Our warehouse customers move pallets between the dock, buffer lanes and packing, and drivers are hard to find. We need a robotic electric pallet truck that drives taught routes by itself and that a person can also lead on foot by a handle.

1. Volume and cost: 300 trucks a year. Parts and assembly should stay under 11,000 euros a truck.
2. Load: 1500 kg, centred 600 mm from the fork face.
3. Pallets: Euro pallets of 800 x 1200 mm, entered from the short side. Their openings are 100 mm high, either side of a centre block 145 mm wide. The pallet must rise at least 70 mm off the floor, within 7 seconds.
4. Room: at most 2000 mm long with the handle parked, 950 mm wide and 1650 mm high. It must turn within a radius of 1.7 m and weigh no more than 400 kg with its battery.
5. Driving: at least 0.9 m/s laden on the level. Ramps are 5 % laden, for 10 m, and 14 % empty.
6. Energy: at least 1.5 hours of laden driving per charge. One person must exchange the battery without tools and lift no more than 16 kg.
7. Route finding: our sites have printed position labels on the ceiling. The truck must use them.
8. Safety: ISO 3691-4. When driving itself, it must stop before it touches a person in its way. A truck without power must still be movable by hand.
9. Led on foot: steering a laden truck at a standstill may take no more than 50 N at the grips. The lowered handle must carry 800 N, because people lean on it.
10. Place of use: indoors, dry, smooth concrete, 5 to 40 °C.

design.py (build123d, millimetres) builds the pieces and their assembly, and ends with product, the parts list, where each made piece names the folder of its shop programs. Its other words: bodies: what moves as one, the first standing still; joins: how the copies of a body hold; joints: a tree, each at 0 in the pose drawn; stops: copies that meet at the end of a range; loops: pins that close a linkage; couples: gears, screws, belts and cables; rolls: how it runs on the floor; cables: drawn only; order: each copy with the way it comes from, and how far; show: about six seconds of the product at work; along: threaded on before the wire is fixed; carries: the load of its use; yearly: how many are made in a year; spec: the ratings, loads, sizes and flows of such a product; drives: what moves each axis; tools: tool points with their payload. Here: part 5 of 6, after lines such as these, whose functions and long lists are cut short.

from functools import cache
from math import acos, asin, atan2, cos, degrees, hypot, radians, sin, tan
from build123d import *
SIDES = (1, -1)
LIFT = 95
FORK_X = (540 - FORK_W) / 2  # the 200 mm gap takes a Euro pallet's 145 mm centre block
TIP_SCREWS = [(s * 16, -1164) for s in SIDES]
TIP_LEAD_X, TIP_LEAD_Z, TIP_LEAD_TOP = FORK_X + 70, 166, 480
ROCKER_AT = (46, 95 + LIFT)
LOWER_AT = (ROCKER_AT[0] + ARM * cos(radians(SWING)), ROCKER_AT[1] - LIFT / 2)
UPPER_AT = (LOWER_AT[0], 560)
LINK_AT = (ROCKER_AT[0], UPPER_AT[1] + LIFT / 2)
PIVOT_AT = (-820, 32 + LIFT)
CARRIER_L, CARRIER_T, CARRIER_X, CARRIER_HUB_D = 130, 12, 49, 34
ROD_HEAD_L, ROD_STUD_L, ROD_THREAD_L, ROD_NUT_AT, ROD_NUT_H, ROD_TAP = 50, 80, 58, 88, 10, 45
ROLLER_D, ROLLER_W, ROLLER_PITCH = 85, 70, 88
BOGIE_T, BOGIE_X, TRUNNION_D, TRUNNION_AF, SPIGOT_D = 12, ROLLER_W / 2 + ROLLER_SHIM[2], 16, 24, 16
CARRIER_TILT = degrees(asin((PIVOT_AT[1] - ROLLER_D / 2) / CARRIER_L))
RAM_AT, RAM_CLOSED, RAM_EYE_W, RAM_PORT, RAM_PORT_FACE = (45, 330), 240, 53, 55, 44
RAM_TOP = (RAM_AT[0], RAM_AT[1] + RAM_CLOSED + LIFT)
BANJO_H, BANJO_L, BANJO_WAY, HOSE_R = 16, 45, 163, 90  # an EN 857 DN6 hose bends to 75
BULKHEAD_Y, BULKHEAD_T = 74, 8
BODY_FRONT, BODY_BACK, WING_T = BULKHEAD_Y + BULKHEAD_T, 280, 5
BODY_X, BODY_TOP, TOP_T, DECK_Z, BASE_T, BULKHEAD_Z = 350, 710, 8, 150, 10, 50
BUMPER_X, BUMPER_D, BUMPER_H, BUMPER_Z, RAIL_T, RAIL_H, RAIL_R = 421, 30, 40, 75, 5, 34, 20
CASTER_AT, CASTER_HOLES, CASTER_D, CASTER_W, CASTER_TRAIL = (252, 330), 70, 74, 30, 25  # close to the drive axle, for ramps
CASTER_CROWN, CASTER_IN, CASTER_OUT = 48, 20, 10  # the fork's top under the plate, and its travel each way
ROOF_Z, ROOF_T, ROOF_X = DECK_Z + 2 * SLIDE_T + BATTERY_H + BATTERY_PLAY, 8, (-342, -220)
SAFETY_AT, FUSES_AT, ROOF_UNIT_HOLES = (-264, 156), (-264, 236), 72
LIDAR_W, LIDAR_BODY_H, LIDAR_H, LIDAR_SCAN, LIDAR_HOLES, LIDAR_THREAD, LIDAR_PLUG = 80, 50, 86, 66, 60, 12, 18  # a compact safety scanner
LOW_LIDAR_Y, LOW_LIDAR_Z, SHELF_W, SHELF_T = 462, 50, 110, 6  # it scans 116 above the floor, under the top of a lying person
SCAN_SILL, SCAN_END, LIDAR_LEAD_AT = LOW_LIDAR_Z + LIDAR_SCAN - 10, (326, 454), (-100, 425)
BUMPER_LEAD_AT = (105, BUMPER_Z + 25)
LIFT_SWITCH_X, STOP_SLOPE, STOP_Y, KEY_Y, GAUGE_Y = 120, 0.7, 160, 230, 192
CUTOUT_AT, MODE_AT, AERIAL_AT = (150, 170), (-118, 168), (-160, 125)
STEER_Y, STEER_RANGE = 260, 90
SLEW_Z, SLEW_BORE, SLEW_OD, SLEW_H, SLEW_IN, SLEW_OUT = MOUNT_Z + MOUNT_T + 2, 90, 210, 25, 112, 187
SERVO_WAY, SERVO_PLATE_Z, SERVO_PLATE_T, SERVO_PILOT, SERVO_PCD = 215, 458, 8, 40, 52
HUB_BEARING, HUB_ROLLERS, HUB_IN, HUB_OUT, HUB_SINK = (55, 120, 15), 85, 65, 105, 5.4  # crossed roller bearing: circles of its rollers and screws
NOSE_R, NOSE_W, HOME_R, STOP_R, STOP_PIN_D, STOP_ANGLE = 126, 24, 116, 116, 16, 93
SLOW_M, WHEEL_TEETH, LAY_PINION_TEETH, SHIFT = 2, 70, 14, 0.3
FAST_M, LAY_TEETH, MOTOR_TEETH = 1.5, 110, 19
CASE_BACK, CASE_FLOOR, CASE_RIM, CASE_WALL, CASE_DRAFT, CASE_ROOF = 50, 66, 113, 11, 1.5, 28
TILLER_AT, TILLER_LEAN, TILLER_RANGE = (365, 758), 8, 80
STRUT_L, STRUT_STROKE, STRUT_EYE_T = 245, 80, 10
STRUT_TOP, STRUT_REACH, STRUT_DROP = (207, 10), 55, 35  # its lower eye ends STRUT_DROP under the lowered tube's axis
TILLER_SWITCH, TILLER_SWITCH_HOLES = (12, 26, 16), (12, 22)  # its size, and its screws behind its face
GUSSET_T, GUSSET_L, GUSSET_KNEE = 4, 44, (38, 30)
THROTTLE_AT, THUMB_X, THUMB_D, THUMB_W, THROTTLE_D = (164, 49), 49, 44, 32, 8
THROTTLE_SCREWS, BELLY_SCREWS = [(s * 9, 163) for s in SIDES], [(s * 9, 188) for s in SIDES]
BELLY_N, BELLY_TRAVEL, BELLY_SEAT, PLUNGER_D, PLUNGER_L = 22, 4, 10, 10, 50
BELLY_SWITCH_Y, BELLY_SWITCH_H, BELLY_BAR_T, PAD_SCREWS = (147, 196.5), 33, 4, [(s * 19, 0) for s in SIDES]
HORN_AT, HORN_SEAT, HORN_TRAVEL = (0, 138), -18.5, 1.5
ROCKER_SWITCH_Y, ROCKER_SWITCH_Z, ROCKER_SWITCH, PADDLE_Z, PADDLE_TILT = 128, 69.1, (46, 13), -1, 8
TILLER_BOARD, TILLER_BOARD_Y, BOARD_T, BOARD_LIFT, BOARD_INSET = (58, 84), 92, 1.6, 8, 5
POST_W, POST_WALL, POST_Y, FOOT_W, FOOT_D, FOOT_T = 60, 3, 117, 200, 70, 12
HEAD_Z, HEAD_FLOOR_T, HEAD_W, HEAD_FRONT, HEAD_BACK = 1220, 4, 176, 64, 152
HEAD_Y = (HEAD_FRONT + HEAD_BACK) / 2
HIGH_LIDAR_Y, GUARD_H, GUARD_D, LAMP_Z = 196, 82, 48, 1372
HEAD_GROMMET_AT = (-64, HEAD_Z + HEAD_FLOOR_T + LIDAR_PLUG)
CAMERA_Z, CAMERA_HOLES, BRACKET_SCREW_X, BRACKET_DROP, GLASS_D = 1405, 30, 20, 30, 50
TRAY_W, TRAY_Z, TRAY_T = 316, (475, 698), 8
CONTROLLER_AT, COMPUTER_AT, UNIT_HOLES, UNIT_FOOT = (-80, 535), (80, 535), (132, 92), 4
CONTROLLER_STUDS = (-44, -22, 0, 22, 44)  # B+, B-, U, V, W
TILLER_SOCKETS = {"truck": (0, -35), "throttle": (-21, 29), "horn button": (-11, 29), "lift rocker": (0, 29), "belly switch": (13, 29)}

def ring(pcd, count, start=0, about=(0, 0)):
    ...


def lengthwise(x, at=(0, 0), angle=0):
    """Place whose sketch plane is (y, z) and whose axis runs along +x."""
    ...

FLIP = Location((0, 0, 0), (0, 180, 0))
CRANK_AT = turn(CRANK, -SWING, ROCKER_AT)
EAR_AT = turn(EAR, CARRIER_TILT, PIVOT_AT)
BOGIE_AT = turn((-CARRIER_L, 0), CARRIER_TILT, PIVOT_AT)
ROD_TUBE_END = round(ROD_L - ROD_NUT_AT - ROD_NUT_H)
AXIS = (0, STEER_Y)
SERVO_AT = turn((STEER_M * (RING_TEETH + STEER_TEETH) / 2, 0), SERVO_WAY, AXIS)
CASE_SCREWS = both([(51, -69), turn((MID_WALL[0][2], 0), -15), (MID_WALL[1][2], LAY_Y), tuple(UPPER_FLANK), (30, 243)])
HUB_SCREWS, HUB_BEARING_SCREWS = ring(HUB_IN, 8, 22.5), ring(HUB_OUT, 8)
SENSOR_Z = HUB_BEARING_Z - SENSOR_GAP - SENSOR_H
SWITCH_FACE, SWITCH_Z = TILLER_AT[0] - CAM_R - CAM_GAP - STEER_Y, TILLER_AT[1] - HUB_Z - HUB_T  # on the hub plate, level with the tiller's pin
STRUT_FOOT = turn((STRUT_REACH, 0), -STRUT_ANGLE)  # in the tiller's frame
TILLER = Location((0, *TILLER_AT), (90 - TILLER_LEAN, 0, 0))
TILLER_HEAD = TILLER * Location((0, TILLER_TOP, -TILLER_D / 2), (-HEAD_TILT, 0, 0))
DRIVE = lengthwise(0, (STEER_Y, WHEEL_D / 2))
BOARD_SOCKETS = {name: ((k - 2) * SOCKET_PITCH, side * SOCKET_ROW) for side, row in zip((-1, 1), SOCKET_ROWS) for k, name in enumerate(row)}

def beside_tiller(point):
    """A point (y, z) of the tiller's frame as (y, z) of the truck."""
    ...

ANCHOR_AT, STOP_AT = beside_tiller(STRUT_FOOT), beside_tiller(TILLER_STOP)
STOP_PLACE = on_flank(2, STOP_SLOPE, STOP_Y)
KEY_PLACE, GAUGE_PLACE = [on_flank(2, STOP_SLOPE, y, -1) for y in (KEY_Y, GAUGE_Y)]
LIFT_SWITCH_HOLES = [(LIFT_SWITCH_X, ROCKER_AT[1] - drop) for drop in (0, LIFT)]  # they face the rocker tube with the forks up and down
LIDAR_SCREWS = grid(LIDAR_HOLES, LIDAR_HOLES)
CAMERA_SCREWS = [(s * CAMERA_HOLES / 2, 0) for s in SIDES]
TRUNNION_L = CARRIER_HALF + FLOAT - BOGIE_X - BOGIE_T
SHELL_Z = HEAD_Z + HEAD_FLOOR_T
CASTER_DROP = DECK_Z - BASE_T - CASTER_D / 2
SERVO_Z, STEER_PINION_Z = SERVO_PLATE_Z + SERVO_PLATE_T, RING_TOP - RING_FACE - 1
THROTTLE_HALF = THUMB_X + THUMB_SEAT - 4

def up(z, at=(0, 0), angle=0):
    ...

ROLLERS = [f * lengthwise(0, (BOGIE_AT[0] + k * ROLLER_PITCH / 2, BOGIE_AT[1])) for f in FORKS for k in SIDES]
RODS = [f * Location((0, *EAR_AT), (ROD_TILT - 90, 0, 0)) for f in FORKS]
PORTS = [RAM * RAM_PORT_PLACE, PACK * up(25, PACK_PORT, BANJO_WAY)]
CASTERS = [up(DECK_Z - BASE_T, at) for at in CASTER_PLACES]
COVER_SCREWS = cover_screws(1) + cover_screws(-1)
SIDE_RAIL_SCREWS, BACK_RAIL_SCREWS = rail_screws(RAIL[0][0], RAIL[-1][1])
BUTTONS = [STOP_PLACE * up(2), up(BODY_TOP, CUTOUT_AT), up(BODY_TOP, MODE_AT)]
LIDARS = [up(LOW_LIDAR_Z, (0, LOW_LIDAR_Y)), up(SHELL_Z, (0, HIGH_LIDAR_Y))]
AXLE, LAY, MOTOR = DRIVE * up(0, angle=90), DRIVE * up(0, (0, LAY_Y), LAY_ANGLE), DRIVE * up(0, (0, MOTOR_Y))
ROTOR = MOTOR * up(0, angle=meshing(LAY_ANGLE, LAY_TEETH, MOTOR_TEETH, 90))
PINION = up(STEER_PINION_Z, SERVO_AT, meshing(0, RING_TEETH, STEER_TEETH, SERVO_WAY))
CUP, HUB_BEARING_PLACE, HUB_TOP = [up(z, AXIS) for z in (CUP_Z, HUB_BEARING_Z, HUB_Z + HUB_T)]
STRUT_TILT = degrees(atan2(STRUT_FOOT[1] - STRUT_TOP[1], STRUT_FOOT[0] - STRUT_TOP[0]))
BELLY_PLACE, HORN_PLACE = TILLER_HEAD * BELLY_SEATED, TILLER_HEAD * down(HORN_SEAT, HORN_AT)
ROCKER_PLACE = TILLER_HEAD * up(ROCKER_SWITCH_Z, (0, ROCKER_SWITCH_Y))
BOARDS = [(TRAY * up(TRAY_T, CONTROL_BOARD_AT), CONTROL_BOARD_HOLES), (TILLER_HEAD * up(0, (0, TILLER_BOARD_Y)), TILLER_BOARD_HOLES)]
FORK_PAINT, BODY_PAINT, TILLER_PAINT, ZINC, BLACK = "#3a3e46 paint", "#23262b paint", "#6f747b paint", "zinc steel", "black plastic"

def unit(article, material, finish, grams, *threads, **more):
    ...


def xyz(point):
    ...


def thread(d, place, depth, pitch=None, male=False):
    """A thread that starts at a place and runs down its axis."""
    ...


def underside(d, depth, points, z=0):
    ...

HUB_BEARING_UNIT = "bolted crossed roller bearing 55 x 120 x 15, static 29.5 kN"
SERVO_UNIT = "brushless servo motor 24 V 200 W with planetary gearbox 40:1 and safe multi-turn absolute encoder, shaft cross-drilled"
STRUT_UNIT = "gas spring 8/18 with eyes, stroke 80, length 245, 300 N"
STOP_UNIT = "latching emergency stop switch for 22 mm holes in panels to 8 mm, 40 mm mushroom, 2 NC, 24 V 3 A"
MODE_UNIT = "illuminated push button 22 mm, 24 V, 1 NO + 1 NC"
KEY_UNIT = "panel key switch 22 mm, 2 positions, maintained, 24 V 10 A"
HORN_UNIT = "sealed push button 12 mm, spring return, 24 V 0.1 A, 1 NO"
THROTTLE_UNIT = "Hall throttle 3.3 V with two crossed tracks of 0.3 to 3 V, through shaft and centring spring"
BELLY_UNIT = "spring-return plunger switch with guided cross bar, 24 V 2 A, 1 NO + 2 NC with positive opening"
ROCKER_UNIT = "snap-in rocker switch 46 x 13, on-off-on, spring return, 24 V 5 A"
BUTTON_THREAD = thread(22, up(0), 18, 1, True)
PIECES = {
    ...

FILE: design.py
    "Steering servo": unit(SERVO_UNIT, "aluminium", "black paint", 2200, *underside(5, 10, ring(SERVO_PCD, 4, SERVO_WAY + 45))),
    "Servo shaft": unit(SERVO_UNIT, "steel", "steel", 80),
    "Torque sensor": unit("flange torque sensor 24 V with CAN, 50 Nm, 300 Nm overload", "steel", ZINC, 600),
    "Hub bearing outer": unit(HUB_BEARING_UNIT, "bearing steel 100Cr6", "steel", 631),
    "Hub bearing inner": unit(HUB_BEARING_UNIT, "bearing steel 100Cr6", "steel", 369, *[thread(5, up(HUB_BEARING[2], p), HUB_BEARING[2]) for p in HUB_SCREWS]),
    "Gas strut tube": unit(STRUT_UNIT, "steel", "black paint", 98), "Gas strut rod": unit(STRUT_UNIT, "steel", "chrome", 68),
    "Battery": unit("plug-in lithium iron phosphate battery 24 V 60 Ah with protection board, thermistor, pull handle and fused 10 A auxiliary output", "steel", BODY_PAINT, 14000),
    "Battery socket": unit("battery socket 24 V 160 A, 250 A for a minute, blind-mate, its tongue floating 5 mm each way", "PA6-GF30", BLACK, 160),
    "Main fuse": unit("fuse holder with strip fuse 150 A 48 V", "PA6-GF30", BLACK, 120),
    "Branch fuses": unit("fuse block 48 V with busbar and strip fuses of 80 A and 30 A", "PA6-GF30", BLACK, 150),
    "Safety controller": unit("two-channel safety controller 24 V 5 W, PL e to ISO 13849, with CAN, speed and direction monitor for two encoders, "
                              "an input for 8.2 kohm edges and force-guided relay outputs 3 A", "PA6", "#f0b018 plastic", 400),
    "Main contactor": unit("contactor 24 V coil, 150 A, 250 A for a minute, with mirror contact", "PA6-GF30", BLACK, 480),
    "Pump contactor": unit("contactor 24 V coil, 80 A", "PA6-GF30", BLACK, 370),
    "Horn": unit("horn 24 V 0.5 A", "steel", "black paint", 150),
    "Traction controller": unit("AC motor controller 24 V 120 A with CAN, two-channel safe torque off and emergency reverse input", "aluminium", BLACK, 900),
    "Navigation computer": unit("fanless navigation computer 12 V 25 W with CAN, Ethernet and Bluetooth", "aluminium", "aluminium", 700),
    "Steering drive": unit("servo drive 24 V 20 A with CAN and two-channel safe torque off", "aluminium", "aluminium", 200),
    "DC converter": unit("DC converter 24 V to 12 V, 60 W", "aluminium", "aluminium", 220),
    "Lidar": unit("2D safety lidar 24 V 4 W, 80 x 80 x 86, 270 degrees, 3 m protective range, PL d, with two OSSD outputs and switched field sets",
                  "aluminium", BLACK, 450, *underside(5, LIDAR_THREAD, LIDAR_SCREWS)),
    "Camera": unit("navigation camera 12 V 3 W with wide-angle lens", "aluminium", BLACK, 120, *underside(3, 8, CAMERA_SCREWS)),
    "Tip sensor": unit("photoelectric fork-tip sensor 24 V, self-testing, with two OSSD outputs", "ABS", BLACK, 70, *[thread(4, up(0, (x, 0)), 9) for x, _ in TIP_SCREWS]),
    "Proximity switch": unit("inductive proximity switch M12 x 1, 24 V, 4 mm", "brass", "chrome", 25, thread(12, up(0), 38, 1, True)),
    "Tiller switch": unit("inductive block safety switch 24 V, 5 mm, PL d, with two OSSD outputs", "PA6-GF30", BLACK, 25),
    "Bumper": unit("self-adhesive rubber safety switching edge 30 x 40, made to shape, with 8.2 kohm end resistor", "rubber EPDM", "black rubber", 1300),
    "Stop button": unit(STOP_UNIT, "PA6", BLACK, 45, BUTTON_THREAD), "Mushroom head": unit(STOP_UNIT, "PA6", "#d8322c plastic", 12),
    "Mode button": unit(MODE_UNIT, "PA6", BLACK, 45, BUTTON_THREAD), "Mode lens": unit(MODE_UNIT, "PC", "#d8322c plastic", 5),
    "Key switch": unit(KEY_UNIT, "PA6", BLACK, 45, BUTTON_THREAD), "Key barrel": unit(KEY_UNIT, "brass", "chrome", 22),
    "Battery gauge": unit("battery charge and fault indicator 24 V with CAN, for 22 mm holes", "PA6", BLACK, 30, BUTTON_THREAD),
    "Horn button": unit(HORN_UNIT, "PA6", BLACK, 4, thread(12, up(0), 12, 1, True)), "Horn cap": unit(HORN_UNIT, "PA6", BLACK, 0.6),
    "Button nut": unit("ring nut M22 x 1 for push buttons", "PA6", BLACK, 2, thread(22, up(0), 6, 1)),
    "Stop guard": unit("guard collar for 22 mm emergency stop buttons", "PA6", "#f0b018 plastic", 20),
    "Aerial": unit("Bluetooth stub aerial 2.4 GHz, M10", "ABS", BLACK, 20, thread(10, up(0), TOP_T, male=True)),
    "Lamp": unit("self-adhesive LED signal lamp 24 V 2 W", "PC", "#b8bcc2 plastic", 25),
    "Throttle": unit(THROTTLE_UNIT, "PA6-GF30", BLACK, 60, *underside(4, 8, THROTTLE_SCREWS, BELLY_SWITCH_H)),
    "Throttle shaft": unit(THROTTLE_UNIT, "steel", "steel", 55, *[thread(4, end * up(THROTTLE_HALF), 9) for end in (Location(), FLIP)]),
    "Belly switch": unit(BELLY_UNIT, "PA6-GF30", BLACK, 45, *underside(4, 8, BELLY_SCREWS)),
    "Belly plunger": unit(BELLY_UNIT, "steel", "steel", 45),
    "Lift rocker": unit(ROCKER_UNIT, "PA6", BLACK, 12), "Lift paddle": unit(ROCKER_UNIT, "PA6", BLACK, 3),
}
PIECES["Trunnion"]["threads"] = [thread(10, up(-TRUNNION_L - 2), BOGIE_T - 2, 1, True)]
PIECES["Push rod"]["threads"] = [thread(20, up(ROD_TUBE_END), ROD_TAP, 1.5)]
PIECES["Rocking plate"]["threads"] = [thread(10, up(BOGIE_T), BOGIE_T, 1)]
PIECES["Rod stud"]["threads"] = [thread(20, up(ROD_STUD_L), ROD_THREAD_L, 1.5, True)]


# ---------------------------------------------------------------- bodies and joins

def nth(name, *numbers):
    return [f"{name}-{n}" for n in numbers]


def first(*names):
    return [f"{name}-1" for name in names]


def every(count, *names):
    return [copy for name in names for copy in nth(name, *range(1, count + 1))]


def share(k, count, *names):
    """The k-th run of so many copies of each piece."""
    return [copy for name in names for copy in nth(name, *range(k * count + 1, (k + 1) * count + 1))]


def joined(how, ones, others):
    """Joins each of the first copies to the other copy that it falls to."""
    return [[one, others[k * len(others) // len(ones)], how] for k, one in enumerate(ones)]


HANDS = ("right", "left")
BODIES = {
    "rear frame": first("Bulkhead"),
    "fork frame": [*first("Front wall", "Wall rim", "Wall rib", "Face panel"), *every(4, "Fork rib", "Fork doubler", "Pivot boss", "Tip screw"), *every(6, "Panel screw"),
                   *every(2, "Fork", "Upright", "Link lug", "Ram channel", "Tip sensor", "Rocker bush", "Carrier pin", "Carrier spring pin", "Wall grommet"),
                   *nth("Link bush", 1, 4), *nth("Link pin", 1, 5), *nth("Link circlip", 1, 5), "Ram pin-2", "Ram circlip-2"],
    "ram barrel": first("Ram barrel", "Hose fitting", "Banjo bolt"),
    "ram plunger": first("Ram plunger"),
    "rocker": ["Rocker tube-1", *every(4, "Bell crank"), *every(2, "Rocker pin", "Rocker set screw"), *nth("Link pin", 3, 4, 7, 8), *nth("Link circlip", 3, 4, 7, 8)],
    "steering": [*first("Gear case", "Gear cover", "End cap", "Axle housing", "Shaft seal", "Bearing spacer", "Housing circlip", "Motor stator", "Brake body", "Encoder",
                        "Drive mount", "Slewing ring inner", "Ring gear", "Column flange", "Column tube", "Column ring", "Column head", "Torque sensor",
                        "Hub bearing outer", "Hub bearing inner", "Hub boss", "Hub plate", "Hub cover", "Switch bracket", "Tiller switch", "Tiller pin", "Tiller circlip"),
                 *every(2, "Cover dowel", "Wheel bearing outer", "Lay bearing outer", "Encoder screw", "Mount dowel", "Sensor dowel", "Hub lug", "Hub cover screw",
                        "Switch bracket screw", "Tiller switch screw", "Anchor sleeve"), "Lug pin-2", "Lug circlip-2", *every(3, "Brake screw", "Mount screw"),
                 *every(4, "Motor screw", "Column head screw", "Sensor screw"), *every(6, "Housing screw", "Column screw"), *every(8, "Hub bearing screw", "Hub screw"),
                 *every(len(CASE_SCREWS), "Gear cover screw")],
    "drive wheel": [*first("Wheel shaft", "Wheel key", "Wheel gear", "Gear circlip", "Drive wheel"), *every(2, "Wheel bearing inner"), *every(6, "Wheel screw")],
    "lay shaft": [*first("Lay shaft", "Lay key", "Lay gear", "Lay shim"), *every(2, "Lay bearing inner")],
    "rotor": first("Motor rotor", "Motor pinion", "Pinion spring pin", "Brake disc", "Encoder magnet"),
    "steering pinion": first("Servo shaft", "Steering pinion", "Steering spring pin"),
    "tiller": [*first("Tiller tube", "Tiller boss", "Tiller cam", "Lug pin", "Lug circlip", "Strut pin", "Strut circlip", "Spine", "Front shell", "Back shell",
                      "Throttle", "Belly switch", "Lift rocker", "Horn button", "Horn nut", "Tiller board"),
               *every(2, "Tiller bush", "Strut sleeve", "Neck gusset", "Grip", "Spine screw", "Throttle screw"),
               *every(4, "Shell insert", "Shell standoff", "Shell screw"), *share(1, 4, "Board spacer", "Board screw")],
    "lift paddle": first("Lift paddle"),
    "strut tube": first("Gas strut tube"),
    "strut rod": first("Gas strut rod"),
    "thumb wheels": ["Throttle shaft-1", *every(2, "Thumb wheel", "Thumb wheel screw")],
    "belly button": [*first("Belly plunger", "Belly button"), *every(2, "Belly insert", "Belly screw")],
    "shoulder stop": ["Mushroom head-1"], "top stop": ["Mushroom head-2"], "mode button": ["Mode lens-1"], "horn button": ["Horn cap-1"], "key": ["Key barrel-1"],
}
for k, hand in enumerate(HANDS):
    BODIES[f"{hand} carrier"] = [*share(k, 1, "Carrier hub", "Rod pin", "Rod circlip"), *share(k, 2, "Carrier arm", "Carrier bush", "Trunnion bush")]
    BODIES[f"{hand} rod"] = [*share(k, 1, "Push rod", "Rod eye", "Rod nut", "Rod stud", "Rod head", "Head bush"), *share(k, 2, "Rod bush")]
    BODIES[f"{hand} bogie"] = [*share(k, 2, "Rocking plate", "Trunnion", "Roller axle"), *share(k, 4, "Axle screw", "Roller bearing inner", "Roller shim")]
    BODIES[f"{hand} caster"] = share(k, 1, "Caster fork")
    BODIES[f"{hand} caster wheel"] = share(k, 1, "Caster wheel")
for k in range(4):
    BODIES[f"link {k + 1}"] = share(k, 1, "Upper link")
    BODIES[f"roller {k + 1}"] = [*share(k, 1, "Load roller"), *share(k, 2, "Roller bearing outer")]

JOINS = [
    *joined("weld", [*every(2, "Fork", "Upright", "Link lug", "Ram channel"), *every(4, "Fork rib"), "Wall rim-1", "Wall rib-1"], first("Front wall")),
    *joined("weld", every(2, "Upright"), first("Wall rib")),
    *joined("weld", every(4, "Fork rib"), every(2, "Fork")), *joined("weld", every(4, "Pivot boss"), every(2, "Fork")),
    *joined("weld", every(4, "Fork doubler"), every(2, "Fork")), *joined("weld", every(4, "Pivot boss"), every(4, "Fork doubler")),
    *joined("weld", every(2, "Upright"), every(2, "Fork")), *joined("weld", every(2, "Upright"), nth("Fork rib", 1, 4)),
    *joined("weld", every(4, "Bell crank"), first("Rocker tube")), *joined("weld", every(4, "Carrier arm"), every(2, "Carrier hub")),
    *joined("weld", every(2, "Rod eye"), every(2, "Push rod")), *joined("weld", every(2, "Rod stud"), every(2, "Rod head")),
    *joined("weld", every(2, "Ram channel"), first("Wall rim")), ["Tie plate-1", "Top plate-1", "weld"], ["Tiller cam-1", "Tiller boss-1", "weld"],
    *joined("weld", [*every(2, "Ram seat", "Cheek"), *first("Base plate", "Battery ledge", "Skirt", "Platform frame", "Battery roof"), *nth("Cover lug", 1, 3, 5, 7, 9)], first("Bulkhead")),
    *joined("weld", [*every(2, "Cheek", "Wing"), "Skirt-1"], first("Base plate")), *joined("weld", every(2, "Cheek"), first("Platform frame")),
    *joined("weld", every(2, "Wing"), every(2, "Cheek")), ["Battery roof-1", "Wing-2", "weld"], *joined("weld", first("Lidar shelf", "Battery ledge"), first("Skirt")),
    *joined("weld", nth("Cover lug", 2, 4, 6), ["Wing-1"]), *joined("weld", nth("Cover lug", 8, 10), ["Wing-2"]),
    *joined("weld", first("Hood top"), first("Hood wall")), *joined("weld", every(4, "Rail spacer") + every(2, "Skirt ledge"), first("Bumper rail")),
    *joined("weld", first("Column flange", "Column ring"), first("Column tube")), *joined("weld", every(2, "Hub lug"), first("Hub plate")),
    *joined("weld", first("Tiller boss", "Spine") + every(2, "Neck gusset"), first("Tiller tube")),
    *joined("weld", every(2, "Grip", "Neck gusset"), first("Spine")), *joined("weld", every(2, "Grip"), every(2, "Neck gusset")),
    *joined("weld", first("Post foot", "Head floor"), first("Post")), *joined("weld", first("Head shell", "Head back", "Lidar guard"), first("Head floor")),
    *joined("weld", first("Head shell", "Lidar guard"), first("Head back")),
    *joined("press", nth("Link bush", 1, 4), every(2, "Link lug")), *joined("press", nth("Link bush", 2, 3, 5, 6), every(2, "Cheek")),
    *joined("press", every(2, "Rocker bush"), every(2, "Upright")), *joined("press", every(4, "Rod bush"), every(2, "Rod eye")),
    *joined("press", every(4, "Carrier bush"), every(2, "Carrier hub")), *joined("press", every(4, "Trunnion bush"), every(4, "Carrier arm")),
    *joined("press", every(2, "Head bush"), every(2, "Rod head")), *joined("press", every(2, "Tiller bush"), first("Tiller boss")),
    *joined("press", first("Wheel gear", "Lay gear"), first("Wheel shaft", "Lay shaft")), *joined("press", every(2, "Carrier spring pin"), nth("Pivot boss", 1, 4)),
    *joined("press", first("Pinion spring pin", "Steering spring pin"), first("Motor pinion", "Steering pinion")),
    *joined("press", every(8, "Roller bearing outer"), every(4, "Load roller")), *joined("press", every(8, "Roller bearing inner"), every(4, "Roller axle")),
    *joined("press", [*every(2, "Wheel bearing outer"), "Shaft seal-1"], first("Axle housing")), *joined("press", every(2, "Wheel bearing inner"), first("Wheel shaft")),
    *joined("press", first("Lay bearing outer", "End cap"), first("Gear case")), *joined("press", every(2, "Lay bearing inner"), first("Lay shaft")),
    *joined("press", every(2, "Cover dowel", "Mount dowel"), first("Gear case")), *joined("press", every(2, "Sensor dowel"), first("Torque sensor")),
    *joined("press", [*every(2, "Steering stop", "Platform dowel"), "Pinion bearing-1"], first("Platform")),
    ["Encoder magnet-1", "Motor rotor-1", "press"], *joined("press", every(2, "Bracket nut", "Cap nut"), first("Camera bracket", "Head shell")),
    # the knurled inserts are melted into their bosses
    *joined("press", every(4, "Shell insert"), first("Front shell")), *joined("press", every(2, "Belly insert"), first("Belly button")),
    *joined("glue", every(2, "Lamp"), first("Head shell")), ["Camera window-1", "Cap-1", "glue"], ["Bumper-1", "Bumper rail-1", "glue"],
    # every circlip is sprung into its groove; these are on pins that float in their links and lugs
    *[join for name, count in (("Link", 8), ("Ram", 2), ("Rod", 2), ("Lug", 2), ("Tiller", 1), ("Strut", 1))
      for join in joined("snap", every(count, f"{name} circlip"), every(count, f"{name} pin"))],
    ["Lift rocker-1", "Front shell-1", "snap"], *[["Battery-1", slide, "rests"] for slide in every(2, "Battery slide")],
]


# ---------------------------------------------------------------- motion

X, Y, Z = [1, 0, 0], [0, 1, 0], [0, 0, 1]
TRACTION_RATIO = WHEEL_TEETH / LAY_PINION_TEETH * LAY_TEETH / MOTOR_TEETH


def bogie_angle(lift):
    """How far the floor turns a roller pair in its carrier, to keep it level."""
    return round(CARRIER_TILT - degrees(asin((PIVOT_AT[1] + lift - ROLLER_D / 2) / CARRIER_L)), 1)


def way(place, direction=Z):
    """A direction of a place's frame, in the truck's frame."""
    return xyz((place * Location(direction)).position - place.position)


def minus(direction):
    return [-v for v in direction]


def hinge(name, on, moves, at, axis=X, **more):
    return {"name": name, "type": "hinge", "on": on, "moves": moves, "at": xyz(at), "axis": axis, **more}


def slide(name, on, moves, at, axis, low, high, **more):
    return {"name": name, "type": "slide", "on": on, "moves": moves, "at": xyz(at), "axis": axis, "range": [low, high], **more}


STRUT_WAY = way(TILLER * lengthwise(0, STRUT_TOP, STRUT_TILT), X)
STRUT_SPARE = round(STRUT_L - (Vector(STRUT_TOP) - Vector(STRUT_FOOT)).length, 1)
JOINTS = [
    # when the truck is walked the servo follows the torque sensor under the tiller, and the hand gives a tenth of the torque
    hinge("steering", "rear frame", "steering", (*AXIS, SLEW_Z + SLEW_H / 2), Z, range=[-STEER_RANGE, STEER_RANGE]),
    hinge("steering pinion", "rear frame", "steering pinion", (*SERVO_AT, SERVO_Z), Z),
    hinge("traction", "steering", "drive wheel", DRIVE.position),
    hinge("lay shaft", "steering", "lay shaft", (LAY * up(CASE_RIM)).position),
    hinge("rotor", "steering", "rotor", MOTOR.position),
    hinge("ram swing", "rear frame", "ram barrel", (0, *RAM_AT)),
    slide("lift", "ram barrel", "ram plunger", (0, RAM_AT[0], RAM_AT[1] + RAM_CLOSED - 30), Z, -LIFT, 0),
    hinge("ram eye", "ram plunger", "fork frame", (0, *RAM_TOP)),
    hinge("rocker", "fork frame", "rocker", (0, *ROCKER_AT)),
    hinge("tiller", "steering", "tiller", (0, *TILLER_AT), minus(X), range=[0, TILLER_RANGE], holds_by=first("Gas strut tube", "Gas strut rod")),
    hinge("strut swing", "tiller", "strut tube", (0, *beside_tiller(STRUT_TOP))),
    slide("strut", "strut tube", "strut rod", (0, *ANCHOR_AT), STRUT_WAY, STRUT_SPARE - STRUT_STROKE, STRUT_SPARE, holds_by=first("Gas strut tube", "Gas strut rod")),
    hinge("throttle", "tiller", "thumb wheels", (TILLER_HEAD * lengthwise(0, THROTTLE_AT)).position, range=[-30, 30], holds_by=["Throttle-1", "Throttle shaft-1"]),
    hinge("lift paddle", "tiller", "lift paddle", (ROCKER_PLACE * up(PADDLE_Z)).position, way(ROCKER_PLACE, Y), range=[-PADDLE_TILT, PADDLE_TILT],
          holds_by=first("Lift rocker", "Lift paddle")),
    slide("belly button", "tiller", "belly button", BELLY_PLACE.position, way(BELLY_PLACE), -BELLY_TRAVEL, 0, holds_by=["Belly switch-1", "Belly plunger-1"]),
    *[slide(name, "rear frame", name, place.position, way(place), -travel, 0, holds_by=pair) for name, place, travel, pair in (
        ("shoulder stop", BUTTONS[0], 5, ["Stop button-1", "Mushroom head-1"]), ("top stop", BUTTONS[1], 5, ["Stop button-2", "Mushroom head-2"]),
        ("mode button", BUTTONS[2], 3, ["Mode button-1", "Mode lens-1"]))],
    slide("horn button", "tiller", "horn button", HORN_PLACE.position, way(HORN_PLACE), -HORN_TRAVEL, 0, holds_by=first("Horn button", "Horn cap")),
    hinge("key", "rear frame", "key", KEY_PLACE.position, way(KEY_PLACE), range=[0, 90], holds_by=first("Key switch", "Key barrel")),
]
LOOPS = [{"between": ["rocker", "rear frame"], "at": xyz((FORK_X, *LOWER_AT)), "axis": X},
         {"between": ["strut rod", "steering"], "at": xyz((0, *ANCHOR_AT)), "axis": X}]
for k, (hand, s) in enumerate(zip(HANDS, SIDES)):
    x = s * FORK_X
    JOINTS += [
        *[hinge(f"link {n + 1}", "rear frame", f"link {n + 1}", (x, *UPPER_AT)) for n in (2 * k, 2 * k + 1)],
        hinge(f"{hand} carrier", "fork frame", f"{hand} carrier", (x, *PIVOT_AT)),
        hinge(f"{hand} rod", f"{hand} carrier", f"{hand} rod", (x, *EAR_AT)),
        hinge(f"{hand} bogie", f"{hand} carrier", f"{hand} bogie", (x, *BOGIE_AT),
              range=[0, bogie_angle(-LIFT)], holds_by="load"),  # it rocks freely either way and the floor keeps it level; the range is what the lift uses
        *[hinge(f"roller {n + 1}", f"{hand} bogie", f"roller {n + 1}", ROLLERS[n].position) for n in (2 * k, 2 * k + 1)],
        # the casters give way to the floor, so that the drive wheel keeps its load
        {**hinge(f"{hand} caster", "rear frame", f"{hand} caster", (CASTERS[k] * up(-30)).position, Z, holds_by=share(k, 1, "Caster plate", "Caster fork")),
         "type": "turn-slide", "range": {"slide": [-CASTER_OUT, CASTER_IN], "turn": [-180, 180]}},
        hinge(f"{hand} caster wheel", f"{hand} caster", f"{hand} caster wheel", (CASTERS[k] * up(-CASTER_DROP, (0, CASTER_TRAIL))).position),
    ]
    LOOPS += [*[{"between": [f"link {n + 1}", "fork frame"], "at": xyz((x, *LINK_AT)), "axis": X} for n in (2 * k, 2 * k + 1)],
              {"between": [f"{hand} rod", "rocker"], "at": xyz((x, *CRANK_AT)), "axis": X}]


# ---------------------------------------------------------------- order of assembly

def put(copies, direction=None, travel=None, **more):
    return {"put": list(copies), **({"from": direction, "travel": travel} if direction else {}), **more}


def group(name, direction, travel, *steps, **more):
    """Builds a group aside and puts it in place."""
    return [{"group": name, "steps": list(steps)}, put([f"@{name}"], direction, travel, **more)]


def each(copies, places, travel):
    """Puts each copy along the axis of its place."""
    return [put([copy], way(place), travel) for copy, place in zip(copies, places)]


def from_both(copies, travel, direction=X):
    """Puts the first of two copies from the right and the second from the left."""
    return [put(copies[::2], direction, travel), put(copies[1::2], minus(direction), travel)]


def roller_steps(n):
    return [put(share(n, 1, "Load roller")), put(share(n, 1, "Roller axle"), X, 90),
            *[put(share(2 * n + k, 1, "Roller bearing inner", "Roller bearing outer"), [s, 0, 0], 25) for k, s in enumerate(SIDES)],
            *from_both(share(n, 2, "Roller shim"), 10)]


def linkage(k):
    """A carrier with its rollers and its rod."""
    hand, outward, rod = HANDS[k], [SIDES[k], 0, 0], way(RODS[k])
    bogie = group(f"{hand} bogie", [0, -1, -1], 150, put(share(2 * k + 1, 1, "Rocking plate")),
                  *[step for n in (2 * k, 2 * k + 1) for step in group(f"roller {n + 1}", X, 10, *roller_steps(n))],
                  put(share(2 * k, 1, "Rocking plate"), X, 10), *from_both(share(k, 4, "Axle screw"), 25))
    push_rod = group(f"{hand} rod", rod, 60, put(share(k, 1, "Push rod")), put(share(k, 1, "Rod eye"), minus(rod), 30), *from_both(share(k, 2, "Rod bush"), 25),
                     *group(f"{hand} rod end", rod, 50, put(share(k, 1, "Rod head")), put(share(k, 1, "Rod stud"), minus(rod), 20),
                            put(share(k, 1, "Head bush"), X, 25), put(share(k, 1, "Rod nut"), minus(rod), 50)))
    return group(f"{hand} linkage", None, None, put(share(k, 1, "Carrier hub")), *from_both(share(k, 2, "Carrier arm"), 20),
                 *from_both(share(k, 2, "Carrier bush"), 30), *from_both(share(k, 2, "Trunnion bush"), 20), *bogie, *from_both(share(k, 2, "Trunnion"), 30),
                 *push_rod, put(share(k, 1, "Rod pin"), outward, 135), put(share(k, 1, "Rod circlip"), minus(outward), 10),
                 path=[[0, -45, 0], [0, 0, -150]])


HEAD_UP, HEAD_OUT, TUBE_UP = way(TILLER_HEAD, Y), way(TILLER_HEAD), way(TILLER, Y)
REAR_FRAME = [
    put(first("Bulkhead")), put(every(2, "Ram seat"), minus(Y), 60), put(every(2, "Cheek"), Y, 50), put(first("Platform frame"), Y, 330),
    put(first("Base plate", "Battery ledge"), minus(Z), 100), put(first("Skirt"), minus(Z), 100), put(every(2, "Wing"), Y, 250),
    put(first("Lidar shelf"), minus(Z), 80), put(first("Battery roof"), minus(X), 140), put(first("Deck grommet"), Z, 15),
    *each(every(10, "Cover lug"), COVER_SCREWS, 30), *from_both(nth("Link bush", 2, 5), 25), *from_both(nth("Link bush", 6, 3), 25),
    *group("platform", None, None, put(first("Platform")), put(first("Pinion bearing"), Z, 20), put(every(2, "Steering stop", "Platform dowel"), Z, 30),
           path=[[0, 0, -15], [0, 330, 0]]),
    put(every(8, "Platform screw"), Z, 35), put(nth("Wall grommet", 3, 4), minus(Y), 15), put(first("Bumper grommet"), minus(X), 15),
    put(every(2, "Caster plate", "Caster fork", "Caster wheel")[::2], minus(Z), 170), put(every(2, "Caster plate", "Caster fork", "Caster wheel")[1::2], minus(Z), 170),
    put(every(8, "Caster screw"), minus(Z), 20),
]
ELECTRICS = [
    *group("electronics", Z, 250, put(first("Electronics plate")), put(first("Traction controller", "Navigation computer", "Steering drive", "DC converter"), Y, 20),
           put(every(12, "Unit screw"), Y, 20), put(every(4, "Board spacer"), Y, 10), put(first("Control board"), Y, 10), put(every(4, "Board screw"), Y, 20)),
    put(every(4, "Plate screw"), minus(Y), 20),
    put(every(2, "Proximity switch"), Y, 20), put(every(2, "Switch nut"), Y, 40), put(["Proximity switch-3"], Z, 50), put(["Switch nut-3"], Z, 30),
    put(first("Pump contactor", "Horn"), X, 20), put(every(4, "Switchgear screw"), X, 20),
    put(first("Main fuse", "Main contactor", "Battery socket"), minus(X), 20), put(share(1, 4, "Switchgear screw") + every(2, "Socket screw"), minus(X), 20),
    put(every(2, "Battery slide"), Z, 10), put(every(4, "Slide screw"), Z, 20), put(every(2, "Release screw"), Z, 35),
    put(share(1, 2, "Battery slide"), minus(Z), 10), put(share(1, 4, "Slide screw"), minus(Z), 20),
    put(first("Safety controller", "Branch fuses"), path=[[0, 0, 45], [-150, 0, 0]]), put(every(4, "Roof screw"), Z, 20),
    put(first("Power pack"), path=[[0, 26, 0], [150, 0, 0]]), put(every(2, "Pack screw"), minus(Y), 30),
    *[put([copy], path=[[0, 0, 165], [0, 60, 0], [160, 0, 0]]) for copy in ("Hose fitting-2", "Banjo bolt-2")],
]
DRIVE_UNIT = group(
    "drive unit", minus(Z), 400, put(first("Gear case")), put(every(2, "Cover dowel"), X, 15), put(every(2, "Mount dowel"), Z, 15),
    *group("axle housing", minus(X), 20, put(first("Axle housing")), put(first("Wheel bearing inner", "Wheel bearing outer"), X, 80), put(first("Bearing spacer"), X, 60),
           put(share(1, 1, "Wheel bearing inner", "Wheel bearing outer"), X, 30), put(first("Housing circlip"), X, 10), put(first("Shaft seal"), minus(X), 10)),
    put(every(6, "Housing screw"), minus(X), 70), put(first("Wheel shaft"), minus(X), 120), put(first("Wheel key"), Z, 6),
    put(first("Lay bearing inner", "Lay bearing outer"), X, 70), put(first("Wheel gear"), X, 60), put(first("Gear circlip"), X, 30),
    *group("lay shaft", X, 60, put(first("Lay shaft")), put(first("Lay key"), way(LAY, X), 10), put(first("Lay gear"), X, 35), put(first("Lay shim"), X, 15),
           put(share(1, 1, "Lay bearing inner", "Lay bearing outer"), X, 15)),
    put(first("End cap"), minus(X), 20),  # the lay shaft has been pressed home against an anvil in this bore
    *group("motor", minus(X), 70, put(first("Motor stator", "Motor rotor")), put(first("Motor pinion"), X, 30), put(first("Pinion spring pin"), way(ROTOR, X), 30),
           put(first("Brake body", "Brake disc"), minus(X), 60), put(every(3, "Brake screw"), minus(X), 55), put(first("Encoder", "Encoder magnet"), minus(X), 15),
           put(every(2, "Encoder screw"), minus(X), 15)),
    put(every(4, "Motor screw"), minus(X), 30), put(first("Gear cover"), X, 15), put(every(len(CASE_SCREWS), "Gear cover screw"), X, 30),
    put(first("Drive wheel"), minus(X), 90), put(every(6, "Wheel screw"), minus(X), 30), put(first("Drive mount"), Z, 20), put(every(3, "Mount screw"), Z, 40))
STEERING = [
    put(first("Slewing ring outer", "Slewing ring inner"), minus(Z), 300), put(every(12, "Slewing ring screw"), minus(Z), 40), *DRIVE_UNIT,
    put(first("Ring gear"), Z, 50),
    *group("column", Z, 30, put(first("Column flange")), put(first("Column tube"), Z, 20), put(first("Column ring"), Z, 20)),
    put(every(6, "Column screw"), Z, 95), put(every(3, "Servo post"), Z, 20),
    *group("servo", Z, 60, put(first("Steering servo", "Servo shaft")), put(first("Servo plate"), minus(Z), 45), put(first("Steering pinion"), minus(Z), 35),
           put(first("Steering spring pin"), way(PINION, X), 35), put(every(4, "Servo screw"), minus(Z), 40)),
    put(every(3, "Servo post screw"), Z, 60), put(first("Column head"), Z, 20), put(every(4, "Column head screw"), Z, 65),
    *group("torque sensor", Z, 40, put(first("Torque sensor")), put(every(2, "Sensor dowel"), Z, 15)), put(every(4, "Sensor screw"), Z, 45),
    put(first("Hub bearing outer", "Hub bearing inner"), Z, 20), put(every(8, "Hub bearing screw"), Z, 30),
]
FORK_FRAME = [
    put(first("Ram barrel", "Ram plunger"), minus(Y), 70), put(["Ram pin-1"], X, 90), put(["Ram circlip-1"], minus(X), 10),
    put(["Hose fitting-1"], Y, 15), put(["Banjo bolt-1"], Y, 30),
    *group("fork frame", minus(Y), 250, put(first("Front wall")), put(every(2, "Fork"), minus(Y), 20), put(every(4, "Fork rib"), minus(Z), 60),
           put(every(4, "Fork doubler"), minus(Z), 80), put(every(4, "Pivot boss"), minus(Z), 60), put(first("Wall rim"), Y, 20),
           put(every(2, "Upright"), minus(Z), 500), put(first("Wall rib"), Y, 70), put(every(2, "Link lug", "Ram channel"), Y, 60), *from_both(every(2, "Rocker bush"), 25),
           *from_both(nth("Link bush", 4, 1), 25), put(every(2, "Tip sensor"), minus(Z), 50), put(every(4, "Tip screw"), Z, 15), put(every(2, "Wall grommet"), minus(Y), 15),
           *group("rocker", Y, 80, put(first("Rocker tube")), *from_both(nth("Bell crank", 2, 3), 60), *from_both(nth("Bell crank", 1, 4), 30)),
           *from_both(every(2, "Rocker pin"), 95), put(every(2, "Rocker set screw"), minus(Z), 20), *linkage(0), *linkage(1),
           *from_both(every(2, "Carrier pin"), 175), put(every(2, "Carrier spring pin"), minus(Z), 45),
           *from_both(nth("Link pin", 8, 4), 55), *from_both(nth("Link circlip", 4, 8), 10),
           put(every(4, "Upper link"), Y, 60), *from_both(nth("Link pin", 5, 1), 55),
           *[put([f"Link circlip-{n}"], path=[[s * 4.5, 0, 0], [0, 40, 0]]) for n, s in zip((1, 5), SIDES)]),
    *from_both(nth("Link pin", 2, 6), 200), *[put([f"Link pin-{n}"], path=[[s * 52, 0, 0], [0, 0, -150]]) for n, s in zip((3, 7), SIDES)],
    *from_both(nth("Link circlip", 6, 2, 7, 3), 10),
    put(["Ram pin-2"], path=[[95, 0, 0], [0, -70, 0]]), put(["Ram circlip-2"], path=[[-25, 0, 0], [0, -70, 0]]),
    put(first("Face panel"), minus(Y), 20), put(every(6, "Panel screw"), minus(Y), 15),
]
TOP_AND_TILLER = [
    *group("top plate", Z, 60, put(first("Top plate")), put(first("Tie plate"), minus(Z), 10),
           put(["Stop button-2", "Mushroom head-2"], Z, 50), put(first("Mode button", "Mode lens"), Z, 50),
           put(nth("Button nut", 2, 3), minus(Z), 50), put(first("Aerial"), Z, 15)),
    put(every(4, "Top screw"), Z, 25), put(first("Hub boss"), Z, 30),
    *group("tiller hub", Z, 20, put(first("Hub plate")), put(every(2, "Hub lug"), Z, 20)), put(every(8, "Hub screw"), Z, 40),
    *group("tiller switch", Z, 20, put(first("Switch bracket")), put(first("Tiller switch"), X, 10), put(every(2, "Tiller switch screw"), X, 20)),
    put(every(2, "Switch bracket screw"), Z, 15),
    *group("tiller", TUBE_UP, 80, put(first("Tiller tube")), put(first("Tiller boss"), X, 65), put(first("Tiller cam"), minus(TUBE_UP), 30),
           put(first("Spine"), minus(way(TILLER)), 20), put(every(2, "Neck gusset"), HEAD_OUT, 50), put(every(2, "Grip"), HEAD_OUT, 40),
           *from_both(every(2, "Tiller bush"), 20), put(first("Gas strut tube", "Gas strut rod"), STRUT_WAY, 220),
           *[put([f"Strut sleeve-{n}"], path=[xyz(Vector(TUBE_UP) * 16), [-s * GUSSET_T, 0, 0], xyz(Vector(TUBE_UP) * 64)]) for n, s in enumerate(SIDES, 1)],
           put(first("Strut pin"), X, 70), put(first("Strut circlip"), minus(X), 10),
           *group("belly switch", HEAD_OUT, 70, put(first("Belly switch", "Belly plunger")),
                  *group("belly button", HEAD_UP, 20, put(first("Belly button")), put(every(2, "Belly insert"), minus(HEAD_UP), 20)),
                  put(every(2, "Belly screw"), minus(HEAD_UP), 15)),
           put(every(2, "Spine screw"), minus(HEAD_OUT), 15), put(first("Throttle", "Throttle shaft"), HEAD_OUT, 30), put(every(2, "Throttle screw"), minus(HEAD_OUT), 50),
           put(share(1, 4, "Board spacer"), HEAD_OUT, 10), put(first("Tiller board"), HEAD_OUT, 20), put(share(1, 4, "Board screw"), HEAD_OUT, 20),
           *group("front shell", HEAD_OUT, 80, put(first("Front shell")), put(every(4, "Shell insert"), minus(HEAD_OUT), 10),
                  put(every(4, "Shell standoff"), minus(HEAD_OUT), 15)),
           *group("back shell", minus(HEAD_OUT), 40, put(first("Back shell")), put(first("Horn button", "Horn cap"), minus(HEAD_OUT), 20), put(first("Horn nut"), HEAD_OUT, 20)),
           put(every(4, "Shell screw"), minus(HEAD_OUT), 35),
           put(first("Lift rocker", "Lift paddle"), HEAD_OUT, 25),
           *from_both(every(2, "Thumb wheel"), 30), *from_both(every(2, "Thumb wheel screw"), 25)),
    put(first("Tiller pin"), X, 90), put(every(2, "Anchor sleeve"), Y, 30), put(every(2, "Lug pin"), X, 90), put(["Tiller circlip-1", *every(2, "Lug circlip")], minus(X), 10),
    put(first("Hub cover"), Z, 30), put(every(2, "Hub cover screw"), Z, 40),
]

POST_AND_COVERS = [
    *group("post", Z, 20, put(first("Post foot")), put(first("Post"), Z, 20), put(first("Head floor"), Z, 20), put(first("Head shell"), Z, 20),
           put(first("Head back"), Y, 20), put(first("Lidar guard"), Z, 20), *from_both(every(2, "Cap nut"), 10, minus(X)),
           put(first("Lidar grommet"), Y, 10), put(["Lidar-2"], Y, 90), put(every(4, "High lidar screw"), minus(Z), 15), *from_both(every(2, "Lamp"), 10),
           *group("camera", Z, 130, put(first("Camera bracket")), put(every(2, "Bracket nut"), minus(Y), 10), put(first("Camera"), Z, 10), put(every(2, "Camera screw"), minus(Z), 12)),
           put(every(2, "Bracket screw"), Y, 15), *group("cap", Z, 60, put(first("Cap")), put(first("Camera window"), Z, 10)), *from_both(every(2, "Cap screw"), 25)),
    put(every(4, "Foot screw"), path=[[0, 0, 30], [0, -150, 0]]),
    *group("hood", Y, 200, put(first("Hood wall")), put(first("Hood top"), Z, 10)),
    put(first("Column cover"), Y, 100), put(every(4, "Hood screw"), Z, 15), put(share(1, 4, "Hood screw"), Y, 15),
    put(["Lidar-1"], path=[[100, 0, 0], [0, 0, -150]]), put(every(4, "Low lidar screw"), minus(Z), 20),
    *group("pump cover", X, 100, put(first("Pump cover")), put(first("Stop guard"), way(STOP_PLACE), 10), put(first("Stop button", "Mushroom head"), way(STOP_PLACE), 90),
           put(first("Button nut"), minus(way(STOP_PLACE)), 50)),
    *group("battery cover", minus(X), 100, put(first("Battery cover")), put(first("Key switch", "Key barrel"), way(KEY_PLACE), 50),
           put(first("Battery gauge"), way(GAUGE_PLACE), 50), put(nth("Button nut", 4, 5), minus(way(KEY_PLACE)), 50)),
    *each(every(10, "Cover screw"), COVER_SCREWS, 15),
    *group("bumper rail", Y, 450, put(first("Bumper rail")), put(nth("Rail spacer", 1, 2), minus(X), 10), put(nth("Rail spacer", 3, 4), X, 10),
           put(every(2, "Skirt ledge"), Z, 10)),
    *each(every(4, "Rail side screw"), SIDE_RAIL_SCREWS, 55), put(every(2, "Rail back screw"), Y, 15), put(first("Bumper"), Y, 470),
    put(first("Battery"), minus(X), 150), put(first("Battery keeper"), Z, 20), put(first("Battery screw"), minus(X), 15),
]


# ---------------------------------------------------------------- cables
# Rails
#   Battery: 24 V (29.2 V when full), 60 Ah, through the 160 A socket and the 150 A fuse to the main contactor.
#   Power: 24 V, 115 A running and 195 A peak behind the main contactor, on 16 mm2, to the busbar of the branch fuses and on to the traction
#   controller. From that busbar 80 A feed the pump contactor on 16 mm2, and 30 A the steering drive on 4 mm2.
#   Control: 24 V, 7.5 A from the battery's 10 A auxiliary output, through the key switch to the control board, which fuses each branch.
#   12 V, 5 A from the DC converter to the navigation computer, which feeds the camera.
#   3.3 V, 0.5 A from a 72 V regulator on each of the two boards, and 5 V for the control board's gate buffer.
# Loads and inputs
#   Traction motor, 120 A peak: traction controller, three phases of 10 mm2 down the steering column.
#   Its encoder: the safety controller, which passes the pulses on to the traction controller.
#   Steering servo, 20 A peak: steering drive, one hybrid cable. Its safe encoder: the safety controller. The tiller's torque sensor reports over CAN.
#   Pump motor, 55 A: pump contactor, 16 mm2. Pump contactor's coil, lowering valve, horn and lamps: outputs of the control board.
#   The two lift switches and the homing switch: inputs of the control board.
#   Throttle (two tracks), lift rocker and horn button: tiller board, which reports over CAN through the tiller lead.
#   Belly switch: through the tiller lead, one NC contact goes to the traction controller's emergency reverse input and one to the safety controller.
#   CAN also joins the control board, the computer, the traction controller, the steering drive, the safety controller, the battery and its gauge.
# Stop circuit: the safety controller, on two channels, with no other processor in it
#   Its inputs: both NC contacts of each stop button, the bumper's 8.2 kohm loop, both OSSDs of each lidar, of each tip sensor and of the tiller switch,
#   both contacts of the mode button, the belly switch, the wheel's speed and direction, the steering angle, and the main contactor's mirror contact,
#   without which it doesn't start. It feeds these sensors and selects the lidars' fields.
#   Its outputs, each switched by itself: the main contactor's coil, safe torque off of the traction controller, that of the steering drive,
#   both poles of the brake's coil (1 A), and the control board's SAFE rail for the pump contactor and the lowering valve.
#   Emergency stop, by a stop button or a fault: all outputs open, and the spring closes the brake.
#   Travel stop, by anything else: only traction torque and the brake's coil go off. The main contactor and the power steering stay on.
#   Walking: fields and tip sensors are off and the lift works, at any angle of the tiller. Outside the tiller's driving range there is a travel stop.
#   Self-driving forks first or steered further: a travel stop above 0.3 m/s; the field reaches 0.3 m, and the tip sensors guard the way of the forks.
#   When it drives itself, a field or the bumper also opens the SAFE rail.
#   Bumper, in both modes: a travel stop for the direction in which it was hit. The truck can always back away, at 0.3 m/s.
#   Belly switch, when walking: it frees the brake and the traction for travel away from the walker, whatever the bumper and the tiller switch say.
# Each lead is tied to the nearest plate at its corners; ties, lugs and plugs are not drawn

def run(body, radius, corners):
    """Points of a cable that runs along straight lines, with bends of a radius at the corners."""
    spots = [Vector(c) for c in corners]
    ways = [(b - a).normalized() for a, b in zip(spots, spots[1:])]
    points = [(spots[0], ways[0])]
    for spot, before, after in zip(spots[1:], ways, ways[1:]):
        back = radius * tan(radians(before.get_angle(after)) / 2)
        points += [(spot - before * back, before), (spot + after * back, after)]
    return [[body, xyz(p), xyz(w)] for p, w in [*points, (spots[-1], ways[-1])]]


def cable(d, *corners, colour="black", on="rear frame", then=(), radius=None):
    """A cable clipped along its corners, which bend to a little over three diameters; then lists (body, corners) for what follows each free loop."""
    return {"d": d, "finish": f"{colour} rubber", "through": [point for body, part in [(on, corners), *then] for point in run(body, radius or 3.3 * d, part)]}


def within(place, *points):
    return [(place * Location(p)).position for p in points]


def plugged(name, y, aside=0):
    """The first corners of a lead that leaves a socket of the control board and turns at y."""
    x, _, z = within(BOARDS[0][0], (*BOARD_SOCKETS[name], 0))[0]
    return [(x + aside, BODY_FRONT + TRAY_T + BOARD_LIFT + BOARD_T, z), (x + aside, y, z)]


def trunk(name, aside, x, y, z):
    """A lead from the control board down between the computer and the traction controller."""
    socket, corner = plugged(name, y, aside)
    return [socket, corner, (x, y, corner[2] - 12), (x, y, z)]


ROOF_TOP = ROOF_Z + ROOF_T


def guarded(k, x, *corners):
    """The k-th lead from the safety controller's top, up, in through the left cheek and across as far as x; they lie in two layers of six."""
    layer, place = divmod(k, 6)
    y, shift = 122 + 6 * place + 12 * layer, 8 * layer
    return [(-244 - shift, y, ROOF_TOP + 45), (-244 - shift, y, 600), (-210 - shift, y, 648 + shift), (x, y, 648 + shift), *corners]


def guarded_below(y, x):
    """A lead from the safety controller's side, down between the battery and the left cheek."""
    return [(SAFETY_AT[0] + 30, y, ROOF_TOP + 14), (x, y, ROOF_TOP + 14)]


def fused(y, x):
    """A lead from a terminal of the branch fuses, toward the left cheek."""
    return [(FUSES_AT[0] + 24, y, ROOF_TOP + 18), (x, y, ROOF_TOP + 20)]


def head_lead(name, *corners):
    return cable(2, *within(BOARDS[1][0] * up(BOARD_LIFT + BOARD_T, TILLER_SOCKETS[name]), (0, 0, 0), (0, 0, 18)), *within(TILLER_HEAD, *corners), on="tiller")


def over_column(z):
    """Along the tie plate, which holds a lead; from there it hangs free to the steering column's slot, in a bow that is its slack for full lock."""
    bow = (-40, 180 + (z - 676) / 2)  # the leads fan out, to hang side by side
    return [(79, 221, z), (16, 179, z), (*bow, z), (*bow, z - 30)]


def down_column(x, y, z, *corners):
    """In at the column's slot, down through the slewing ring and out under the drive mount."""
    return [("steering", [(x, STEER_Y - 46, z), (x, STEER_Y + y, z), (x, STEER_Y + y, 375), *corners])]


def tip_lead(s, *corners):
    x = s * TIP_LEAD_X
    return cable(4, *corners, (x, BULKHEAD_Y - 2, TIP_LEAD_TOP), then=[("fork frame", [
        (x, 44, 535), (x, 44, 560), (x, 16, 560), (x, 16, 260), (x, 30, TIP_LEAD_Z), (x, -690, TIP_LEAD_Z),
        (x + s * 3, -740, 175), (x + s * 3, -1040, 175), (x, -1090, 169), (s * FORK_X, -1125, 169), (s * FORK_X, -1152, 169)])])


def up_post(x, y, *corners):
    return [(x, POST_Y + y, 686), (x, POST_Y + y, SHELL_Z + LIDAR_PLUG), *corners]


def hose():
    """An S from the power pack's banjo to the ram's; its straight middle gives as the ram swings."""
    (ram_end, ram_corner), (pack_end, pack_corner) = [within(port, (BANJO_L, 0, BANJO_H / 2), (BANJO_L + lead, 0, BANJO_H / 2)) for port, lead in zip(PORTS, (36, 44))]
    across = ram_corner - pack_corner
    return cable(12, pack_end, pack_corner, pack_corner + across * 0.44, then=[("ram barrel", [ram_corner - across * 0.36, ram_corner, ram_end])], radius=HOSE_R)


B_PLUS, B_MINUS, *PHASES = [-CONTROLLER_AT[0] - x for x in CONTROLLER_STUDS]
CABLES = [
    hose(),
    # socket, fuse, main contactor, branch fuses, controller and back
    cable(8, (-212, 190, 246), (-212, 190, 200), (-212, 335, 200), (-212, 335, 230), colour="red"),
    cable(8, (-212, 335, 310), (-212, 335, 338), (-212, 393, 338), (-216, 397, 442), (-241, 346, 442), (-241, 346, 414), colour="red"),
    cable(8, *fused(254, -208), (-208, 254, 420), (-239, 320, 409), colour="red"),
    cable(8, *fused(240, -150), (-150, 126, 468), (B_PLUS, 137, 464), (B_PLUS, 137, 495), colour="red"),
    cable(8, (-212, 180, 278), (-212, 180, 400), (-212, 116, 446), (-170, 116, 456), (40, 116, 456), (B_MINUS, 137, 456), (B_MINUS, 137, 495)),
    # pump
    cable(8, *fused(226, -160), (-160, 147, 490), (0, 148, 486), (165, 150, 484), (216, 190, 484), (216, 262, 436), (241, 324, 350), (241, 324, 304), colour="red"),
    cable(8, (241, 346, 304), (241, 346, 335), (277, 310, 400), (277, 240, 440), (277, 215, 490), (277, 162, 490), (277, 162, 460), colour="red"),
    cable(8, (309, 162, 460), (309, 162, 488), (250, 128, 488), (200, 128, 484), (160, 176, 490), (B_MINUS, 176, 501), (B_MINUS, 140, 501)),
    # traction motor, brake and encoder
    *[cable(7, (x, 140, 501), (x, 166, 501), *over_column(676 - 9 * k), colour="orange",
            then=down_column(9 - 9 * k, 14, 505 + 9 * k, (9 - 9 * k, 320, 340), (9 - 9 * k, 320, 314))) for k, x in enumerate(PHASES)],
    cable(4, *guarded(8, 20), (66, 172, 683), *over_column(683), then=down_column(-6, 2, 531, (-30, 292, 346), (-120, 312, 338), (-120, 296, 323))),
    cable(4, *guarded(9, 20), (64, 174, 688), *over_column(688), then=down_column(-10, -6, 536, (-32, 228, 346), (-148, 212, 338), (-148, 244, 302))),
    # steering servo
    cable(5, *fused(214, -169), (-169, 139, 500), (14, 141, 500), (14, 141, 596), (56, 136, 630), (56, 114, 630), colour="red"),
    cable(5, (B_MINUS, 137, 507), (112, 140, 540), (112, 140, 588), (46, 136, 621), (46, 114, 621)),
    cable(7, (30, 114, 630), (30, 140, 630), (-30, 155, 602), (-85, 155, 602)),
    cable(3, (62, 142, 569), (62, 156, 569), (42, 140, 650), (42, 114, 650)),
    # control supply, key switch, gauge, converter, computer and controller
    cable(5, (-208, 168, 278), (-208, 168, 330), (-213, 203, 420), (-213, 203, 500), (-219, KEY_Y, 560), *within(KEY_PLACE, (0, -40, -36), (0, -10, -36))),
    cable(5, *plugged("supply", 140), (-150, 200, 626), *within(KEY_PLACE, (0, 0, -66), (0, 0, -47))),
    cable(3, *plugged("signals", 134, -6), (-150, 152, 628), *within(GAUGE_PLACE, (0, 0, -62), (0, 0, -47))),
    cable(4, *plugged("converter", 142), (104, 146, 660), (104, 114, 660)),
    cable(4, (130, 114, 636), (130, 146, 636), (-30, 146, 560), (-30, 130, 560)),
    cable(4, *plugged("computer", 118), (-142, 118, 620), (-134, 112, 602), (-134, 112, 586)),
    cable(5, *plugged("controller", 136), (88, 162, 610), (88, 162, 569), (88, 142, 569)),
    # pump contactor's coil, valve and horn
    cable(4, *trunk("hydraulics", -3, 7, 126, 440), (150, 132, 450), (210, 134, 450), (210, 290, 330), (215, 296, 270), (215, 314, 270)),
    cable(4, *trunk("hydraulics", 3, 7, 118, 446), (150, 122, 456), (216, 124, 456), (216, 226, 350), (295, 226, 340), (295, 226, 313)),
    cable(4, *trunk("signals", 6, 7, 134, 434), (150, 138, 446), (205, 140, 446), (205, 250, 420), (222, 290, 380), (222, 313, 380)),
    # safety controller: its supply, safe torque off, encoder pulses, steering angle, stop buttons, mode button, main contactor, bumper and lidars
    cable(5, *guarded(0, -104), *plugged("safety", 122)[::-1]),
    cable(3, *guarded(2, 30, (30, 114, 660))),
    cable(3, *guarded(3, 10, (70, 158, 604), (70, 158, 569), (70, 142, 569))),
    cable(4, *guarded(7, 20, (78, 160, 608), (78, 160, 569), (78, 142, 569))),
    cable(4, *guarded(5, -170, (-146, SERVO_AT[1], 629), (SERVO_AT[0] - 28, SERVO_AT[1], 629))),
    cable(4, *guarded(4, 150), *within(STOP_PLACE, (0, 0, -62), (0, 0, -45))),
    cable(4, *guarded(6, 90), (*CUTOUT_AT, 640), (*CUTOUT_AT, BODY_TOP - 47)),
    cable(3, *guarded(11, -160), (*MODE_AT, 648), (*MODE_AT, BODY_TOP - 47)),
    cable(4, *guarded_below(192, -203), (-203, 192, 410), (-206, 290, 395), (-215, 296, 380), (-215, 314, 380)),
    cable(4, *guarded_below(128, -203), (-203, 128, 310), (-212, 125, 250), (-212, 125, BUMPER_LEAD_AT[1]),
          (-320, *BUMPER_LEAD_AT), (-384, *BUMPER_LEAD_AT), (-396, BUMPER_LEAD_AT[0], BUMPER_Z + BUMPER_H / 2)),
    cable(5, *guarded_below(150, -203), (-203, 150, 372), (-160, 250, 372), (-150, 420, 372), (*LIDAR_LEAD_AT, 300),
          *within(LIDARS[0], (LIDAR_LEAD_AT[0], LIDAR_LEAD_AT[1] - LOW_LIDAR_Y, LIDAR_PLUG), (-64, 0, LIDAR_PLUG), (-LIDAR_W / 2, 0, LIDAR_PLUG))),
    cable(5, *guarded(1, 0), *up_post(0, 12, (HEAD_GROMMET_AT[0], POST_Y + 12, HEAD_GROMMET_AT[1]),
                                      *within(LIDARS[1], (HEAD_GROMMET_AT[0], 0, LIDAR_PLUG), (-LIDAR_W / 2, 0, LIDAR_PLUG)))),
    # lift switches, homing switch and tip sensors
    *[cable(4, *trunk("sensors", aside, 0, y, 442), (x, 138, 442), (x, 138, 330), (150, 134, 280), (150, 134, z), (LIFT_SWITCH_X, 134, z), (LIFT_SWITCH_X, 115.5, z))
      for aside, x, y, (_, z) in zip((0, 4), (120, 125), (118, 124), LIFT_SWITCH_HOLES)],
    cable(4, *trunk("sensors", 8, 0, 134, 436), (132, 130, 436), (132, 130, 396), (150, 260, 396), (110, 376, 384), (0, STEER_Y + HOME_R, 384), (0, STEER_Y + HOME_R, 400)),
    tip_lead(1, *guarded_below(114, -220), (-200, 110, 470), (205, 110, 470), (TIP_LEAD_X, 98, TIP_LEAD_TOP)),
    tip_lead(-1, (-TIP_LEAD_X, SAFETY_AT[1] - 48, TIP_LEAD_TOP)),
    # camera, lamps and aerial
    cable(5, (-44, 112, 586), (-44, 112, 596), (-6, 120, 630), *up_post(-6, 2, (0, HEAD_Y, 1340), (0, HEAD_Y, CAMERA_Z))),
    *[cable(3, *plugged("signals", 120, 1.5 * s), (7 + 3 * s, 116, 660), (7 + 3 * s, 108, 688), (7 + 3 * s, 108, LAMP_Z - 40), (s * 40, HEAD_Y, LAMP_Z),
            (s * HEAD_W / 2, HEAD_Y, LAMP_Z)) for s in SIDES],
    cable(3, (-138, 112, 560), (-160, 112, 560), (-160, 114, 660), (*AERIAL_AT, 685), (*AERIAL_AT, BODY_TOP - TOP_T)),
    # tiller
    cable(5, *plugged("tiller", 150), (66, 160, 694), *over_column(694), then=[
        ("steering", [(0, STEER_Y - 46, 549), (0, STEER_Y, 549), (0, STEER_Y, 734), (12, 276, 734)]),
        ("tiller", [*within(TILLER, (19, -14, 16), (19, 6, 15), (19, 60, 15), (18, 140, -8), (16, 236, -8)),
                    *within(TILLER_HEAD, (0, 28, 34)), *within(BOARDS[1][0] * up(BOARD_LIFT + BOARD_T, TILLER_SOCKETS["truck"]), (0, 0, 24), (0, 0, 0))])]),
    cable(3, *plugged("torque sensor", 156), (-40, 158, 676), (56, 168, 653), *over_column(653),
          then=[("steering", [(6, STEER_Y - 46, 555), (6, STEER_Y + 5, 555), (-1, STEER_Y + 6, SENSOR_Z + 15), (10.4, STEER_Y + 6, SENSOR_Z + 15)])]),
    cable(3, *guarded(10, 10), (60, 166, 699), *over_column(699),
          then=[("steering", [(-6, STEER_Y - 46, 543), (-6, STEER_Y + 4, 543),
                              *within(HUB_TOP, (-6, 4, 11), (0, 28.5, 11), (0, 28.5, SWITCH_Z), (0, SWITCH_FACE - TILLER_SWITCH[1], SWITCH_Z))])]),
    head_lead("throttle", (-14, 138, 40), (-14, 147, 40)),
    head_lead("horn button", (*HORN_AT, 24), (*HORN_AT, HORN_SEAT + 18)),
    *[cable(1.6, *within(TILLER_HEAD, (pin, TILLER_BOARD_Y + TILLER_SOCKETS["lift rocker"][1], BOARD_LIFT + BOARD_T), (pin, 121, 28),
                         (6 * pin, ROCKER_SWITCH_Y, 42), (6 * pin, ROCKER_SWITCH_Y, ROCKER_SWITCH_Z - 18)), colour=colour, on="tiller")
      for pin, colour in ((-2, "white"), (0, "black"), (2, "blue"))],
    head_lead("belly switch", (8, 138, 28), (8, BELLY_SWITCH_Y[0], 28)),
]


def lifting(start, end, seconds):
    heights = [start + (end - start) * k / 4 for k in range(1, 5)]
    paddle = lambda h: 0 if h == end else PADDLE_TILT if end > start else -PADDLE_TILT
    return [{"move": {"lift": h, "lift paddle": paddle(h), **{f"{hand} bogie": bogie_angle(h) for hand in HANDS}}, "seconds": seconds / 4, "steady": True}
            for h in heights]
